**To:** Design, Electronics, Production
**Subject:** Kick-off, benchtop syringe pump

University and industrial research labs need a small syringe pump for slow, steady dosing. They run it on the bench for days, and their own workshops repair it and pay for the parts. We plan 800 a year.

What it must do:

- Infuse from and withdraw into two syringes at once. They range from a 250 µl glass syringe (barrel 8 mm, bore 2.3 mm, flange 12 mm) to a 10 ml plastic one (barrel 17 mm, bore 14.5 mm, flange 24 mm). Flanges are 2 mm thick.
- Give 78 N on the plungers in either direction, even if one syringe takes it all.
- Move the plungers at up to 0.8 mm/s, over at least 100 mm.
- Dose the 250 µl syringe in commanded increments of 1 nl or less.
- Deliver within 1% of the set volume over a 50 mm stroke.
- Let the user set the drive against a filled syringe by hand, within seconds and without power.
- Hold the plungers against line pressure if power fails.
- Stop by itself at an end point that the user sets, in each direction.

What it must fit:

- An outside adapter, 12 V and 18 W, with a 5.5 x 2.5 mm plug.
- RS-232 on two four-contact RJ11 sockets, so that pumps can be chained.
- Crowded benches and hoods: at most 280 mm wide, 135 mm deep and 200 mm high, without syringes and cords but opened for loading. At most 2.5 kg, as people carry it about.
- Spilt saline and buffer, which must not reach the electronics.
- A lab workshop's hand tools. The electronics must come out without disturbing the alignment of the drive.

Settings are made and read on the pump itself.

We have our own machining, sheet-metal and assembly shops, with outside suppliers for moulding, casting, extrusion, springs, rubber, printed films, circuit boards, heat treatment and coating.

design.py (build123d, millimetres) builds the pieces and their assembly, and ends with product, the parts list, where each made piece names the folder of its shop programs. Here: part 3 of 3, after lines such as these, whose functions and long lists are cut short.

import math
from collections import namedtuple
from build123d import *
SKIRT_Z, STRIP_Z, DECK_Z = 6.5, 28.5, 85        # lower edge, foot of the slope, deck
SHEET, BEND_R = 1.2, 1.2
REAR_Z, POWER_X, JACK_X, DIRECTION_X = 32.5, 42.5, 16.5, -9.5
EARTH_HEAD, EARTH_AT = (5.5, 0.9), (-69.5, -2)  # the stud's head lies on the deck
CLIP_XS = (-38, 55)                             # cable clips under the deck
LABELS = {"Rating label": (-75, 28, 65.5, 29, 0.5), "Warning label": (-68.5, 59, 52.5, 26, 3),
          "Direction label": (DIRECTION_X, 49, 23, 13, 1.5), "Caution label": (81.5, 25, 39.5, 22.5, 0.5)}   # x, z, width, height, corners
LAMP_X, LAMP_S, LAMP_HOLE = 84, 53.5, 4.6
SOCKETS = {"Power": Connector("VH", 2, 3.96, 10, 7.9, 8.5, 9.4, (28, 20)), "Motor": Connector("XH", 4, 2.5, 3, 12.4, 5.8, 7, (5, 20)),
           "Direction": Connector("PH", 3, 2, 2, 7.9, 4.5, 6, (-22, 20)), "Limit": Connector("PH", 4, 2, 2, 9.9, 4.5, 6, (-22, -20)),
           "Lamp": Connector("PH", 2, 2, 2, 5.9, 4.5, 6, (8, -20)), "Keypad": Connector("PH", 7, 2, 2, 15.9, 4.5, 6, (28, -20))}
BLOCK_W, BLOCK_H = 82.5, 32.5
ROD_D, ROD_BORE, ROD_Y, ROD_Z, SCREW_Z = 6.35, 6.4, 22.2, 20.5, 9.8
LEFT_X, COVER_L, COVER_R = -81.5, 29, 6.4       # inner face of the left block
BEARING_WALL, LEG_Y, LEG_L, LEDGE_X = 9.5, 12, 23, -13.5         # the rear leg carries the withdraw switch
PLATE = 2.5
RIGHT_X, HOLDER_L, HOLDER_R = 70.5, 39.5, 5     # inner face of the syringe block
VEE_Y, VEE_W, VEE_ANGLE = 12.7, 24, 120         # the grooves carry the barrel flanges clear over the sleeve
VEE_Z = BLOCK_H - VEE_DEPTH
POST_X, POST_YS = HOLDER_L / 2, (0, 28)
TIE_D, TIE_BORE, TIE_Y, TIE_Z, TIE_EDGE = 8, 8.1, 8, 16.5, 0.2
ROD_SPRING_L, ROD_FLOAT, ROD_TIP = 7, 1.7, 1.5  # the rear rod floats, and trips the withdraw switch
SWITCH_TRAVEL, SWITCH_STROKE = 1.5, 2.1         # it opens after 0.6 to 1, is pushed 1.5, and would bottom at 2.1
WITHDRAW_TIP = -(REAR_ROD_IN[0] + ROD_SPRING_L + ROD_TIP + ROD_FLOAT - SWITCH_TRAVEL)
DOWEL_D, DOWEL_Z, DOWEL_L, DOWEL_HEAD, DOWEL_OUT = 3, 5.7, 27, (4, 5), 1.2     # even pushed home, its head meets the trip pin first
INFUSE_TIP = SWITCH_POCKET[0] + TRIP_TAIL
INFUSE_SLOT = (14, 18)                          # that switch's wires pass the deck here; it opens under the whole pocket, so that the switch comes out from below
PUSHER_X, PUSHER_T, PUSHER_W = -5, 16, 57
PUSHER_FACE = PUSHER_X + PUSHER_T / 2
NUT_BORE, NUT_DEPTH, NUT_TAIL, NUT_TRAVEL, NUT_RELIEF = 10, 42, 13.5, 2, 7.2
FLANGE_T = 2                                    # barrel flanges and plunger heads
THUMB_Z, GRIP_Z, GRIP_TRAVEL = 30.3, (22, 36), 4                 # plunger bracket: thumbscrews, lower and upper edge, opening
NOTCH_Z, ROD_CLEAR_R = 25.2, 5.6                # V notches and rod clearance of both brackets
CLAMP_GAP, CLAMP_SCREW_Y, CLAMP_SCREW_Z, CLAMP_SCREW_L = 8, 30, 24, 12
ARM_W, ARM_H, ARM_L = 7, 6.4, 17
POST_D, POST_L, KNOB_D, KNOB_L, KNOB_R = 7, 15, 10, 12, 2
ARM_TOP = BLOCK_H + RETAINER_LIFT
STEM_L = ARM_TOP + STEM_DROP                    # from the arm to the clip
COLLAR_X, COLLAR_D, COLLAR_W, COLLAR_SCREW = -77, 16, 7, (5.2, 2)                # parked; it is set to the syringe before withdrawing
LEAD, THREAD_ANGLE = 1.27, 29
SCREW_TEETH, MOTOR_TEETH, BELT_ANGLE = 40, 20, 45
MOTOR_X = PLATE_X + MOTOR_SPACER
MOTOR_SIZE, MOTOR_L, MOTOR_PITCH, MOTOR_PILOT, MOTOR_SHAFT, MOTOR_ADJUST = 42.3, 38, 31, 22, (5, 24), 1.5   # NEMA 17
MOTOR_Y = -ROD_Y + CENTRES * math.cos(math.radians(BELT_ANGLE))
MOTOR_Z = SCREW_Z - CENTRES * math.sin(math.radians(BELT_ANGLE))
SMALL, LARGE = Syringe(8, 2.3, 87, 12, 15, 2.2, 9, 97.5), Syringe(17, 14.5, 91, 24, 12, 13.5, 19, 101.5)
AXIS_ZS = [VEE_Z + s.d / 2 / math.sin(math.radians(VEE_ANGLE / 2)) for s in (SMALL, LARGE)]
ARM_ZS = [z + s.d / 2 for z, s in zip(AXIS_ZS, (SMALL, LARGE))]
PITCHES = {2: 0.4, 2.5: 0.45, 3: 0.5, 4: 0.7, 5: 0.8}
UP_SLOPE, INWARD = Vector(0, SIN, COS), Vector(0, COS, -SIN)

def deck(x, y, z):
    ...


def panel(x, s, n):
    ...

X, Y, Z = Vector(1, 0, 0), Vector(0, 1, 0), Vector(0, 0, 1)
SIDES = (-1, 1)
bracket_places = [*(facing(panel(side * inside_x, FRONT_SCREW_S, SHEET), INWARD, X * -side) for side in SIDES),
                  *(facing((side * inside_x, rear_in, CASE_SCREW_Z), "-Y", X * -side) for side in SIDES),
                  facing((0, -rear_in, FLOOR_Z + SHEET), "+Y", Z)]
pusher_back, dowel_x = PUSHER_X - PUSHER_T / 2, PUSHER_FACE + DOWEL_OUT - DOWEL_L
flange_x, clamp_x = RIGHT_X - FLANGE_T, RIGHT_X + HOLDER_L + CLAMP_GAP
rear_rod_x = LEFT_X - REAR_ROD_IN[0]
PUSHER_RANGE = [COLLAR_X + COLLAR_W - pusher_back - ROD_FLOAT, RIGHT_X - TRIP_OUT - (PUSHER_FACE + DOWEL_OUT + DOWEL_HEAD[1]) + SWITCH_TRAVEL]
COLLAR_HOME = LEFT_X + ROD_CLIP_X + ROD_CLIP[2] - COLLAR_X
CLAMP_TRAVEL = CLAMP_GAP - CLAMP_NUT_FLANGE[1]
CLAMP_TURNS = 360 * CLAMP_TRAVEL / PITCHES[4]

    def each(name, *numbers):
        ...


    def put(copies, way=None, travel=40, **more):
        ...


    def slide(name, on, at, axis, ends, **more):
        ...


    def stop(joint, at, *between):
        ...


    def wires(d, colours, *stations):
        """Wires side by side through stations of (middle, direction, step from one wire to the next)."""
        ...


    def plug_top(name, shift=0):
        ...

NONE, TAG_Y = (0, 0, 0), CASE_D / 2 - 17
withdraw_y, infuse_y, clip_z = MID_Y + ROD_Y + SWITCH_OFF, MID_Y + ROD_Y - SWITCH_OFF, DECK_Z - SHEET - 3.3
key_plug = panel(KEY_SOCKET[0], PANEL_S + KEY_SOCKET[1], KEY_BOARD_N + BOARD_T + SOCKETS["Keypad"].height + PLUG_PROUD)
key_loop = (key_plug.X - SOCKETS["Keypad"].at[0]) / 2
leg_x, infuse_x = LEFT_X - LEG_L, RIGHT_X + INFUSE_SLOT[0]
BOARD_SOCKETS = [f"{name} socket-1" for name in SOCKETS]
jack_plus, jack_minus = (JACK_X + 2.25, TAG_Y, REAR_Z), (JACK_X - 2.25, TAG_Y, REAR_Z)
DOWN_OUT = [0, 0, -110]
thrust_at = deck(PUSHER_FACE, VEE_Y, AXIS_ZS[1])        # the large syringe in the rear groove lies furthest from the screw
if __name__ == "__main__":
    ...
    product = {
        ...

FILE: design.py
        "joins": [
            *[[c, "Shell-1", "weld"] for c in each("Case bracket", 5) + each("Weld stud", 8)],      # spot welds and stud welds, before the powder coat
            # Case nuts and earth stud clinch themselves into the sheet as they are pressed
            *[[f"Case nut-{n}", f"Case bracket-{n}", "press"] for n in range(1, 6)], ["Earth stud-1", "Shell-1", "press"],
            *[[c, "Clamp plate-1", "glue"] for c in each("Clamp nut", 2)],
            *[[c, "Base-1", "glue"] for c in each("Foot", 4) + ["Tray rim-1"]],
            *[[c, "Shell-1", "glue"] for c in [f"{name}-1" for name in LABELS] + each("Cable clip", 2) + ["Spill dam-1"]],
            ["Keypad spacer-1", "Key board-1", "glue"], ["Overlay-1", "Keypad spacer-1", "glue"], ["Display filter-1", "Overlay-1", "glue"],
            ["Keypad gasket-1", "Overlay-1", "glue"], *[[c, "Key board-1", "solder"] for c in each("Key switch", 6)],
            *[[c, "Key board-1", "glue"] for c in each("Stud ring", 8)],        # a dab keeps them on the board while it goes in
            *[[c, "Bearing block-1", "glue"] for c in each("Bearing outer ring", 2)],
            *[["Control board-1", c, "snap"] for c in each("Snap post", 3)],
            *[[c, "Control board-1", "solder"] for c in [*each("Serial socket", 2), *BOARD_SOCKETS, "Display socket-1"]],
            ["Display header-1", "Display-1", "solder"], ["Keypad socket-2", "Key board-1", "solder"],
            *[[c, "Shell-1", "snap"] for c in ("Power switch-1", "Direction switch-1", "Lamp clip-1")],
            *[[c, "Pusher-1", "press"] for c in ("Sleeve-1", "Rear bush-1", *each("Screw guide", 2))], ["End bush-1", "Syringe block-1", "press"],
            ["Run lamp-1", "Lamp clip-1", "press"],
            ["Dowel clip-1", "Limit dowel-1", "snap"], ["Trip clip-1", "Trip pin-1", "snap"], ["Rod clip-1", "Rear rod-1", "snap"],
            *[[f"Retainer clip-{n}", f"Retainer stem-{n}", "snap"] for n in (1, 2)],
            # Threadlocker, on what turns or shakes
            ["Pulley nut-1", "Lead screw-1", "glue"], ["Pulley set screw-1", "Screw pulley-1", "glue"], ["Pulley set screw-2", "Motor pulley-1", "glue"],
            *[[f"Retainer knob-{n}", f"Retainer stem-{n}", "glue"] for n in (1, 2)],
            *[[f"Tie screw-{n + end}", f"Tie rod-{n}", "glue"] for n in (1, 2) for end in (0, 2)],
        ],
        # The pusher's range is the pump's own, from limit to limit as they are set.
        # Retainers and both brackets are ranged from the syringes that they hold. Empty, an arm drops on to the block (26 of lift in all),
        # the flange bracket closes 1.5 more and the plunger bracket 0.4
        "joints": [
            slide("pusher", "frame", deck(PUSHER_X, -ROD_Y, ROD_Z), X, PUSHER_RANGE),
            {"name": "lead screw", "type": "hinge", "on": "frame", "moves": "lead screw", "at": deck(LEFT_X, -ROD_Y, SCREW_Z), "axis": X},
            {"name": "motor", "type": "hinge", "on": "frame", "moves": "motor", "at": deck(MOTOR_X, MOTOR_Y, MOTOR_Z), "axis": X},
            slide("nut release", "pusher", deck(PUSHER_X, -ROD_Y, SCREW_Z), Y, [0, NUT_TRAVEL]),
            slide("plunger bracket", "pusher", deck(PUSHER_X, 0, THUMB_Z), X, [0, GRIP_TRAVEL], holds_by=["Bracket thumbscrew-1", "Plunger bracket-1"]),
            slide("limit dowel", "pusher", deck(PUSHER_X, ROD_Y, DOWEL_Z), X, [-DOWEL_OUT, pusher_back - dowel_x], holds_by=["Dowel thumbscrew-1", "Limit dowel-1"]),
            slide("withdraw trip", "frame", deck(LEFT_X, ROD_Y, ROD_Z), X, [-ROD_FLOAT, 0]),
            slide("stop collar", "withdraw trip", deck(COLLAR_X, ROD_Y, ROD_Z), X, [COLLAR_HOME, pusher_back + PUSHER_RANGE[1] - COLLAR_X - COLLAR_W],
                  holds_by=["Stop collar-1", "Rear rod-1"], after={"pusher": PUSHER_RANGE[1]}),
            slide("withdraw switch", "frame", deck(LEFT_X + WITHDRAW_TIP, ROD_Y, ROD_Z), X, [-SWITCH_TRAVEL, 0]),
            slide("infuse trip", "frame", deck(RIGHT_X, ROD_Y, DOWEL_Z), X, [0, SWITCH_TRAVEL]),
            slide("infuse switch", "frame", deck(RIGHT_X + INFUSE_TIP, ROD_Y, DOWEL_Z), X, [0, SWITCH_TRAVEL]),
            slide("flange bracket", "frame", deck(RIGHT_X + POST_X, 0, TIE_Z), X, [-CLAMP_TRAVEL, 0], holds_by=["Clamp thumbscrew-1", "Syringe block-1"],
                  after={"front clamp screw": CLAMP_TURNS, "rear clamp screw": CLAMP_TURNS}),
            *[{"name": name, "type": "screw", "on": "flange bracket", "moves": name, "at": deck(clamp_x, side * CLAMP_SCREW_Y, CLAMP_SCREW_Z), "axis": X,
               "pitch": PITCHES[4], "range": [0, 360 * (CLAMP_GAP + PLATE) / PITCHES[4]], "comes_out": True} for name, side in (("front clamp screw", -1), ("rear clamp screw", 1))],
            *[{"name": name, "type": "turn-slide", "on": "frame", "moves": name, "at": deck(RIGHT_X + POST_X, y, BLOCK_H / 2), "axis": Z,
               "range": {"slide": [0, ARM_TOP - z], "turn": [-180, 180]}, "after": {f"{name}.slide": ARM_TOP - z}}
              for name, y, z in zip(("front retainer", "rear retainer"), POST_YS, ARM_ZS)],
        ],
        "stops": [
            stop("nut release", NUT_TRAVEL, "Half nut-1", "Pusher-1"), stop("nut release", 0, "Half nut-1", "Screw guide-1"),
            stop("withdraw trip", -ROD_FLOAT, "Rear rod-1", "Bearing block-1"), stop("withdraw trip", 0, "Rear rod-1", "Syringe block-1"),
            stop("infuse trip", SWITCH_TRAVEL, "Trip pin-1", "Syringe block-1"), stop("infuse trip", 0, "Trip clip-1", "Syringe block-1"),
            stop("flange bracket", -CLAMP_TRAVEL, "Clamp nut-1", "Syringe block-1"), stop("stop collar", COLLAR_HOME, "Stop collar-1", "Rod clip-1"),
            *[stop(f"{side} retainer.slide", ARM_TOP - z, f"Retainer stem-{n}", "Syringe block-1") for n, side, z in zip((1, 2), ("front", "rear"), ARM_ZS)],
        ],
        "couples": [
            # With the button held in, the pusher slides by hand and the screw stands still
            {"follows": "lead screw", "drive": "pusher", "ratio": -360 / LEAD, "between": ["Lead screw-1", "Half nut-1"]},
            {"follows": "motor", "drive": "lead screw", "ratio": SCREW_TEETH / MOTOR_TEETH, "between": ["Motor pulley-1", "Screw pulley-1"], "belt": "Belt-1"},
        ],
        "followers": [
            {"joint": "infuse trip", "between": ["Trip pin-1", "Limit dowel-1"], "toward": -1},
            {"joint": "infuse switch", "between": ["Switch button-2", "Trip pin-1"], "toward": -1},
            {"joint": "withdraw trip", "between": ["Stop collar-1", "Pusher-1"], "toward": 1},
            {"joint": "withdraw switch", "between": ["Switch button-1", "Rear rod-1"], "toward": 1},
        ],
        "springs": [
            {"copy": "Nut spring-1", "from": ["pusher", deck(PUSHER_X, NUT_DEPTH - PUSHER_W / 2, SCREW_Z)], "to": ["nut release", deck(PUSHER_X, NUT_TAIL - ROD_Y, SCREW_Z)]},
            {"copy": "Rod spring-1", "from": ["frame", deck(rear_rod_x - ROD_SPRING_L, ROD_Y, ROD_Z)], "to": ["withdraw trip", deck(rear_rod_x, ROD_Y, ROD_Z)]},
            *[{"copy": f"{side} retainer spring-1", "from": ["frame", deck(RIGHT_X + POST_X, y, 0)], "to": [f"{side.lower()} retainer", deck(RIGHT_X + POST_X, y, z - STEM_L)]}
              for side, y, z in zip(("Front", "Rear"), POST_YS, ARM_ZS)],
        ],
        # At 0.32 A peak the motor gives 0.054 N m, and the greased half nut 190 N, of which the bushes on their oiled rods leave 150 for the plungers;
        # at the worst friction, 0.15, they leave 100
        "drives": [{"joint": "pusher", "by": ["Motor-1", "Motor rotor-1"], "rated": 78, "peak": 140, "speed": 0.8, "brake": False}],
        "tools": [{"on": "Pusher-1", "at": thrust_at, "payload_kg": 0.06}],

        # 12 V, 1.5 A: outside adapter - DC jack - power rocker (which cuts everything) - power plug - fuse and diode - motor driver and 5 V converter.
        #   The jack's minus also goes to the earth stud.
        # 5 V, 0.5 A: from the converter, for processor, memory, serial port, lamp and display (0.15 A, through its header).
        # Motor: two phases of 0.32 A peak from the driver, four wires to the motor plug. It has no brake and no encoder: the screw locks itself.
        #   A divider on the board sets that current, and so the stall force. The processor stops on the driver's fault flag (a short, or overheating).
        #   As a research pump it runs open loop, and senses neither force nor stall: on a blocked line the motor slips its steps with the nut in mesh,
        #   and the count of volume runs on. Nor does it limit the pressure: a fine glass syringe needs a relief valve in its line.
        # Limit switches (normally closed, both in one four-way plug) and direction rocker: a processor input and ground each. Lamp: a processor output.
        # Keys: six inputs and ground in the keypad lead; while the stop key is down it also disables the driver.
        # Serial sockets: contacts 1 to 4 of both are GND, GND, TXD, RXD, so that a straight cord leads on to the next pump.
        "cables": [
            *wires(1.6, ["red"], (jack_plus, -Y, NONE), (((JACK_X + POWER_X) / 2 + 1, TAG_Y - 12, REAR_Z - 2), X, NONE), ((POWER_X, TAG_Y, REAR_Z - 3.5), Y, NONE)),
            *wires(1.6, ["red"], ((POWER_X, TAG_Y, REAR_Z + 3.5), -Y, NONE), ((33, 2, 22), (-0.3, -1, -0.15), NONE), (plug_top("Power", 2), -INWARD, NONE)),
            *wires(1.6, ["black"], (jack_minus, -Y, NONE), ((23, 2, 22), (0.3, -1, -0.15), NONE), (plug_top("Power", -2), -INWARD, NONE)),
            *wires(1.6, ["green"], (jack_minus, (-0.3, -1, 0.3), NONE), ((-8, 22, 68), (-0.6, -0.3, 0.7), NONE), ((EARTH_AT[0] + 11, EARTH_AT[1], DECK_Z - SHEET - 1.7), -X, NONE)),
            *wires(1.2, ["blue", "white"], ((DIRECTION_X, TAG_Y, REAR_Z), -Y, X * 7), ((-19, 2, 23), (-0.25, -1, -0.15), X * 2.5), (plug_top("Direction"), -INWARD, X * 4)),
            *wires(1.3, ["black", "green", "red", "blue"], (deck(MOTOR_X + MOTOR_L - 5, MOTOR_Y, MOTOR_Z - MOTOR_SIZE / 2 - 2), -Z, Y * 2),
                   ((-36, 26, 16), X, Y * 1.6), ((-12, 22, 15), (1, -0.3, 0), (0.5, 1.6, 0)), ((5, -2, 17), (0, -1, 0.25), X * 2), (plug_top("Motor"), -INWARD, X * 2.5)),
            *wires(1.2, ["orange", "white"], ((leg_x - 1.8, withdraw_y, DECK_Z + ROD_Z - 0.9), -Z, Y * 10), (deck(leg_x - 1.8, LEG_Y + 3, 10), (0, -1, -0.5), (0, 1.5, -2)),
                   (deck(leg_x, LEG_Y - 3, 1), -Z, Y * 1.6), (deck(leg_x + 1, LEG_Y + 4, -6), (0.3, 1, 0), (-1.6, 0.5, 0)),
                   ((leg_x + 12, withdraw_y, clip_z), X, Y * 2.5), ((CLIP_XS[0], withdraw_y, clip_z), X, Y * 2.5), ((-24, 27, 66), (0.1, -0.7, -0.7), (2, 1, 0)),
                   ((-24, 8, 57), (0, -1, 0.1), X * 2), (plug_top("Limit", -2), -INWARD, X * 2)),
            *wires(1.2, ["white", "yellow"], ((infuse_x + 0.5, infuse_y, DECK_Z + DOWEL_Z - 0.9), -Z, Y * 10), (deck(infuse_x + 0.5, INFUSE_SLOT[1], -SHEET), -Z, Y * 4),
                   ((RIGHT_X + 6, infuse_y, clip_z - 8), -X, Y * 4), ((CLIP_XS[1], infuse_y, clip_z), -X, Y * 2.5), ((5, infuse_y, 74), (-1, 0, -0.3), Y * 2.5),
                   ((-19, 10, 57), (-0.1, -1, 0), X * -2), (plug_top("Limit", 2), -INWARD, X * -2)),
            *wires(1, ["red", "black"], (panel(LAMP_X, LAMP_S, 10), INWARD, X * 2.5), (panel(58, LAMP_S + 4, 42), -X, INWARD * 2),
                   (panel(26, LAMP_S + 4, 46), -X, INWARD * 2), (plug_top("Lamp"), -INWARD, X * -2)),
            *wires(0.9, ["grey"] * 7, (key_plug, INWARD, X * 2), (key_plug + INWARD * 20, INWARD, X * 2), (key_plug + INWARD * (20 + key_loop) - X * key_loop, -X, INWARD * 2),
                   (plug_top("Keypad"), -INWARD, X * -2)),
        ],
        "order": [
            put("Shell-1"), put("Earth stud-1", Z),
            *[step for n in range(1, 6) for step in (
                {"group": f"bracket {n}", "steps": [put(f"Case bracket-{n}"), put(f"Case nut-{n}", Plane(bracket_places[n - 1]).x_dir, 20)]},
                put(f"@bracket {n}", (-X, X, -X, X, -Z)[n - 1]))],
            put(each("Weld stud", 8), path=[INWARD * 20, DOWN_OUT]),
            put("Earth terminal-1", -Z, 90), put("Earth nut-1", -Z, 90), put(each("Cable clip", 2), -Z, 90),

            # Half nut, screw, guides, bushes and stems go in greased, and the rods oiled; both are renewed every 100 hours
            {"group": "pusher", "steps": [
                put("Pusher-1"), put(["Sleeve-1", "Rear bush-1"], X), put("Nut spring-1", -Y, 50), put("Half nut-1", -Y),
                put("Screw guide-1", -X, 20), put("Screw guide-2", X, 20),      # pressed in while the button is held in
                put("Limit dowel-1", X), put("Dowel clip-1", Y, 20), put("Dowel thumbscrew-1", Y, 20),
                put("Plunger bracket-1", Z), put("Bracket thumbscrew-1", -Y, 20), put("Bracket thumbscrew-2", Y, 20)]},
            {"group": "switch", "steps": [put(["Limit switch-2", "Switch button-2"])]},
            {"group": "outer plate", "steps": [put("Clamp plate-1"), put(each("Clamp nut", 2), -X, 20), put(each("Clamp thumbscrew", 2), X, 20)]},
            {"group": "holder", "steps": [
                put("Syringe block-1"), put("End bush-1", -X, 20), put("Trip pin-1", -X, 20), put("Trip clip-1", -Z, 20),
                put("@switch", -Z, 20), put(each("Switch screw", 3, 4), -Z, 25),
                put(each("Tie rod", 2), X, 60), put("Flange plate-1", -X, 20), put(each("Tie screw", 2), -X, 20), put("@outer plate", X, 30), put(each("Tie screw", 3, 4), X, 25)]},
            {"group": "rear rod", "steps": [put("Rear rod-1"), put("Stop collar-1", -X), put("Collar screw-1", -Y, 20), put("Rod clip-1", -Y, 20), put("Rod spring-1", -X, 20)]},
            {"group": "mechanism", "steps": [
                put("Bearing block-1"), put(["Bearing inner ring-1", "Bearing outer ring-1"], -X),
                put(["Bearing inner ring-2", "Bearing outer ring-2"], -X),
                put("Motor plate-1", -X), put(each("Plate screw", 3), -X), put(["Limit switch-1", "Switch button-1"], Z), put(each("Switch screw", 2), Z),
                put("Thrust collar-1", X), put("Front rod-1", X, 200), put("Rod set screw-1", Z, 20), put("@rear rod", X, 200), put("@pusher", X, 130),
                put("Lead screw-1", X, 210, aside={"Half nut-1": [0, NUT_TRAVEL, 0]}),
                put("Pulley spacer-1", -X), put("Screw pulley-1", -X), put("Pulley nut-1", -X), put("Pulley set screw-1", Z),
                put("@holder", X, 50), put("Rod set screw-2", -Z, 30)]},
            put("@mechanism", path=[Z * 5, Y * -7, Z * 65]), put(each("Deck screw", 6), -Z, 100), put("Spill dam-1", path=[Z * 0.5, X * -30]),
            *[step for n, side in ((1, "Front"), (2, "Rear")) for step in (
                {"group": f"stem {n}", "steps": [put(f"Retainer stem-{n}"), put(f"Retainer clip-{n}", -X, 20), put(f"{side} retainer spring-1", Z, 100)]},
                put(f"@stem {n}", -Z, 150), put(f"Retainer arm-{n}", Z, 30), put(f"Retainer knob-{n}", Z, 30))],

            put(["Lamp clip-1", "Run lamp-1"], -INWARD),
            {"group": "keypad", "steps": [
                put("Key board-1"), put("Keypad socket-2", INWARD, 20), put([*each("Key switch", 6), *each("Stud ring", 8)], -INWARD, 20),
                *[put(f"{layer}-1", -INWARD, 20) for layer in ("Keypad spacer", "Display filter", "Overlay", "Keypad gasket")]]},
            put("@keypad", path=[INWARD * 12, DOWN_OUT]),
            put([*each("Standoff", 3), *each("Snap post", 3), *each("Key board nut", 2)], path=[INWARD * 8, Y * 12, DOWN_OUT]),
            {"group": "display", "steps": [put("Display-1"), put("Display header-1", INWARD, 20)]},
            {"group": "control", "steps": [
                put("Control board-1"), put([*each("Serial socket", 2), *BOARD_SOCKETS], INWARD, 20),
                put([*each("Display spacer", 4), "Display socket-1"], -INWARD, 20), put(each("Display screw", 4), INWARD, 25),
                put("@display", -INWARD, 20), put(each("Display screw", 5, 6, 7, 8), -INWARD, 20)]},
            {"group": "motor", "steps": [put(["Motor-1", "Motor rotor-1"]), put("Motor spacer-1", -X, 30), put("Motor pulley-1", -X, 30), put("Pulley set screw-2", Z, 30)]},
            put("@motor", path=[X * 22, DOWN_OUT]), put("Belt-1", in_place="threaded"), put(each("Motor screw", 4), -X),
            put("Pulley cover-1", Z), put(each("Cover screw", 2), Y, 20),
            put(["Power switch-1", "Direction switch-1", "DC jack-1"], Y), put("Jack nut-1", path=[Y * -20, DOWN_OUT]),
            put("@control", path=[INWARD * 19, DOWN_OUT]), put(each("Board screw", 3), path=[INWARD * 16, DOWN_OUT]),
            put([*(f"{name} plug-1" for name in SOCKETS), "Keypad plug-2"], path=[INWARD * 30, DOWN_OUT]),
            {"group": "base", "steps": [put("Base-1"), put("Tray rim-1", Z, 20)]}, put("@base", -Z, 90), put(each("Case screw", 1, 3), -X, 20), put(each("Case screw", 2, 4), X, 40), put("Case screw-5", -Z, 20),
            put(each("Foot", 4), -Z, 20), put([f"{name}-1" for name in LABELS], Y, 20),
            *[step for n, size, way in ((2, "Large", X * -300), (1, "Small", Y * -80)) for step in (
                {"group": size, "steps": [put(f"{size} barrel-1"), put(f"{size} plunger-1", -X, 110)]},
                put(f"@{size}", path=[Z * (ARM_TOP - ARM_ZS[n - 1] - 0.2), way],
                    aside={f"Retainer {part}-{n}": [0, 0, ARM_TOP - ARM_ZS[n - 1]] for part in ("arm", "knob", "stem", "clip")}))],
        ],
        "show": [
            {"move": {"front retainer.slide": 12, "rear retainer.slide": 3.5}, "seconds": 0.5},
            {"move": {"front retainer.turn": 60, "rear retainer.turn": 60}, "seconds": 0.4},
            {"move": {"front retainer.turn": 0, "rear retainer.turn": 0}, "seconds": 0.4},
            {"move": {"front retainer.slide": 0, "rear retainer.slide": 0}, "seconds": 0.5},
            {"move": {"nut release": NUT_TRAVEL}, "seconds": 0.25},
            {"move": {"nut release": 0}, "seconds": 0.25},
            {"move": {"pusher": -20}, "seconds": 1, "steady": True},
            {"move": {"pusher": PUSHER_RANGE[1]}, "seconds": 3, "steady": True},
            {"move": {"pusher": 0}, "seconds": 1.5, "steady": True},
        ],
        "spec": {
            "grams": 2150, "volts": 12, "watts": 18,
            "work": [{"drive": "pusher", "by": "motor", "out": "pusher", "travel": PUSHER_RANGE[1] - PUSHER_RANGE[0], "newtons": 78, "rated": 140}],
            # The glass syringe is rated 35 bar; in the large one the rated thrust makes 4.7
            "flows": [{"of": "water", "bar": bar, "in": deck(flange_x + s.length - 4, side * VEE_Y, z), "out": deck(flange_x + s.length + s.tip - 1, side * VEE_Y, z), "bore": 1}
                      for s, side, z, bar in zip((SMALL, LARGE), SIDES, AXIS_ZS, (35, 4.7))],
            "loads": [{"on": "Pusher-1", "newtons": 78, "way": [-1, 0, 0], "at": thrust_at},
                      {"on": "Syringe block-1", "newtons": 78, "way": [1, 0, 0], "at": deck(RIGHT_X, VEE_Y, VEE_Z)},
                      {"on": "Plunger bracket-1", "newtons": 78, "way": [1, 0, 0], "at": deck(PUSHER_FACE + FLANGE_T, VEE_Y, NOTCH_Z)},
                      {"on": "Flange plate-1", "newtons": 78, "way": [-1, 0, 0], "at": deck(flange_x, VEE_Y, NOTCH_Z)},
                      {"on": "Retainer knob-2", "newtons": 50, "way": [1, 0, 0], "at": deck(RIGHT_X + POST_X, POST_YS[1], ARM_ZS[1] + ARM_H + POST_L + KNOB_L)}],
        },
    }
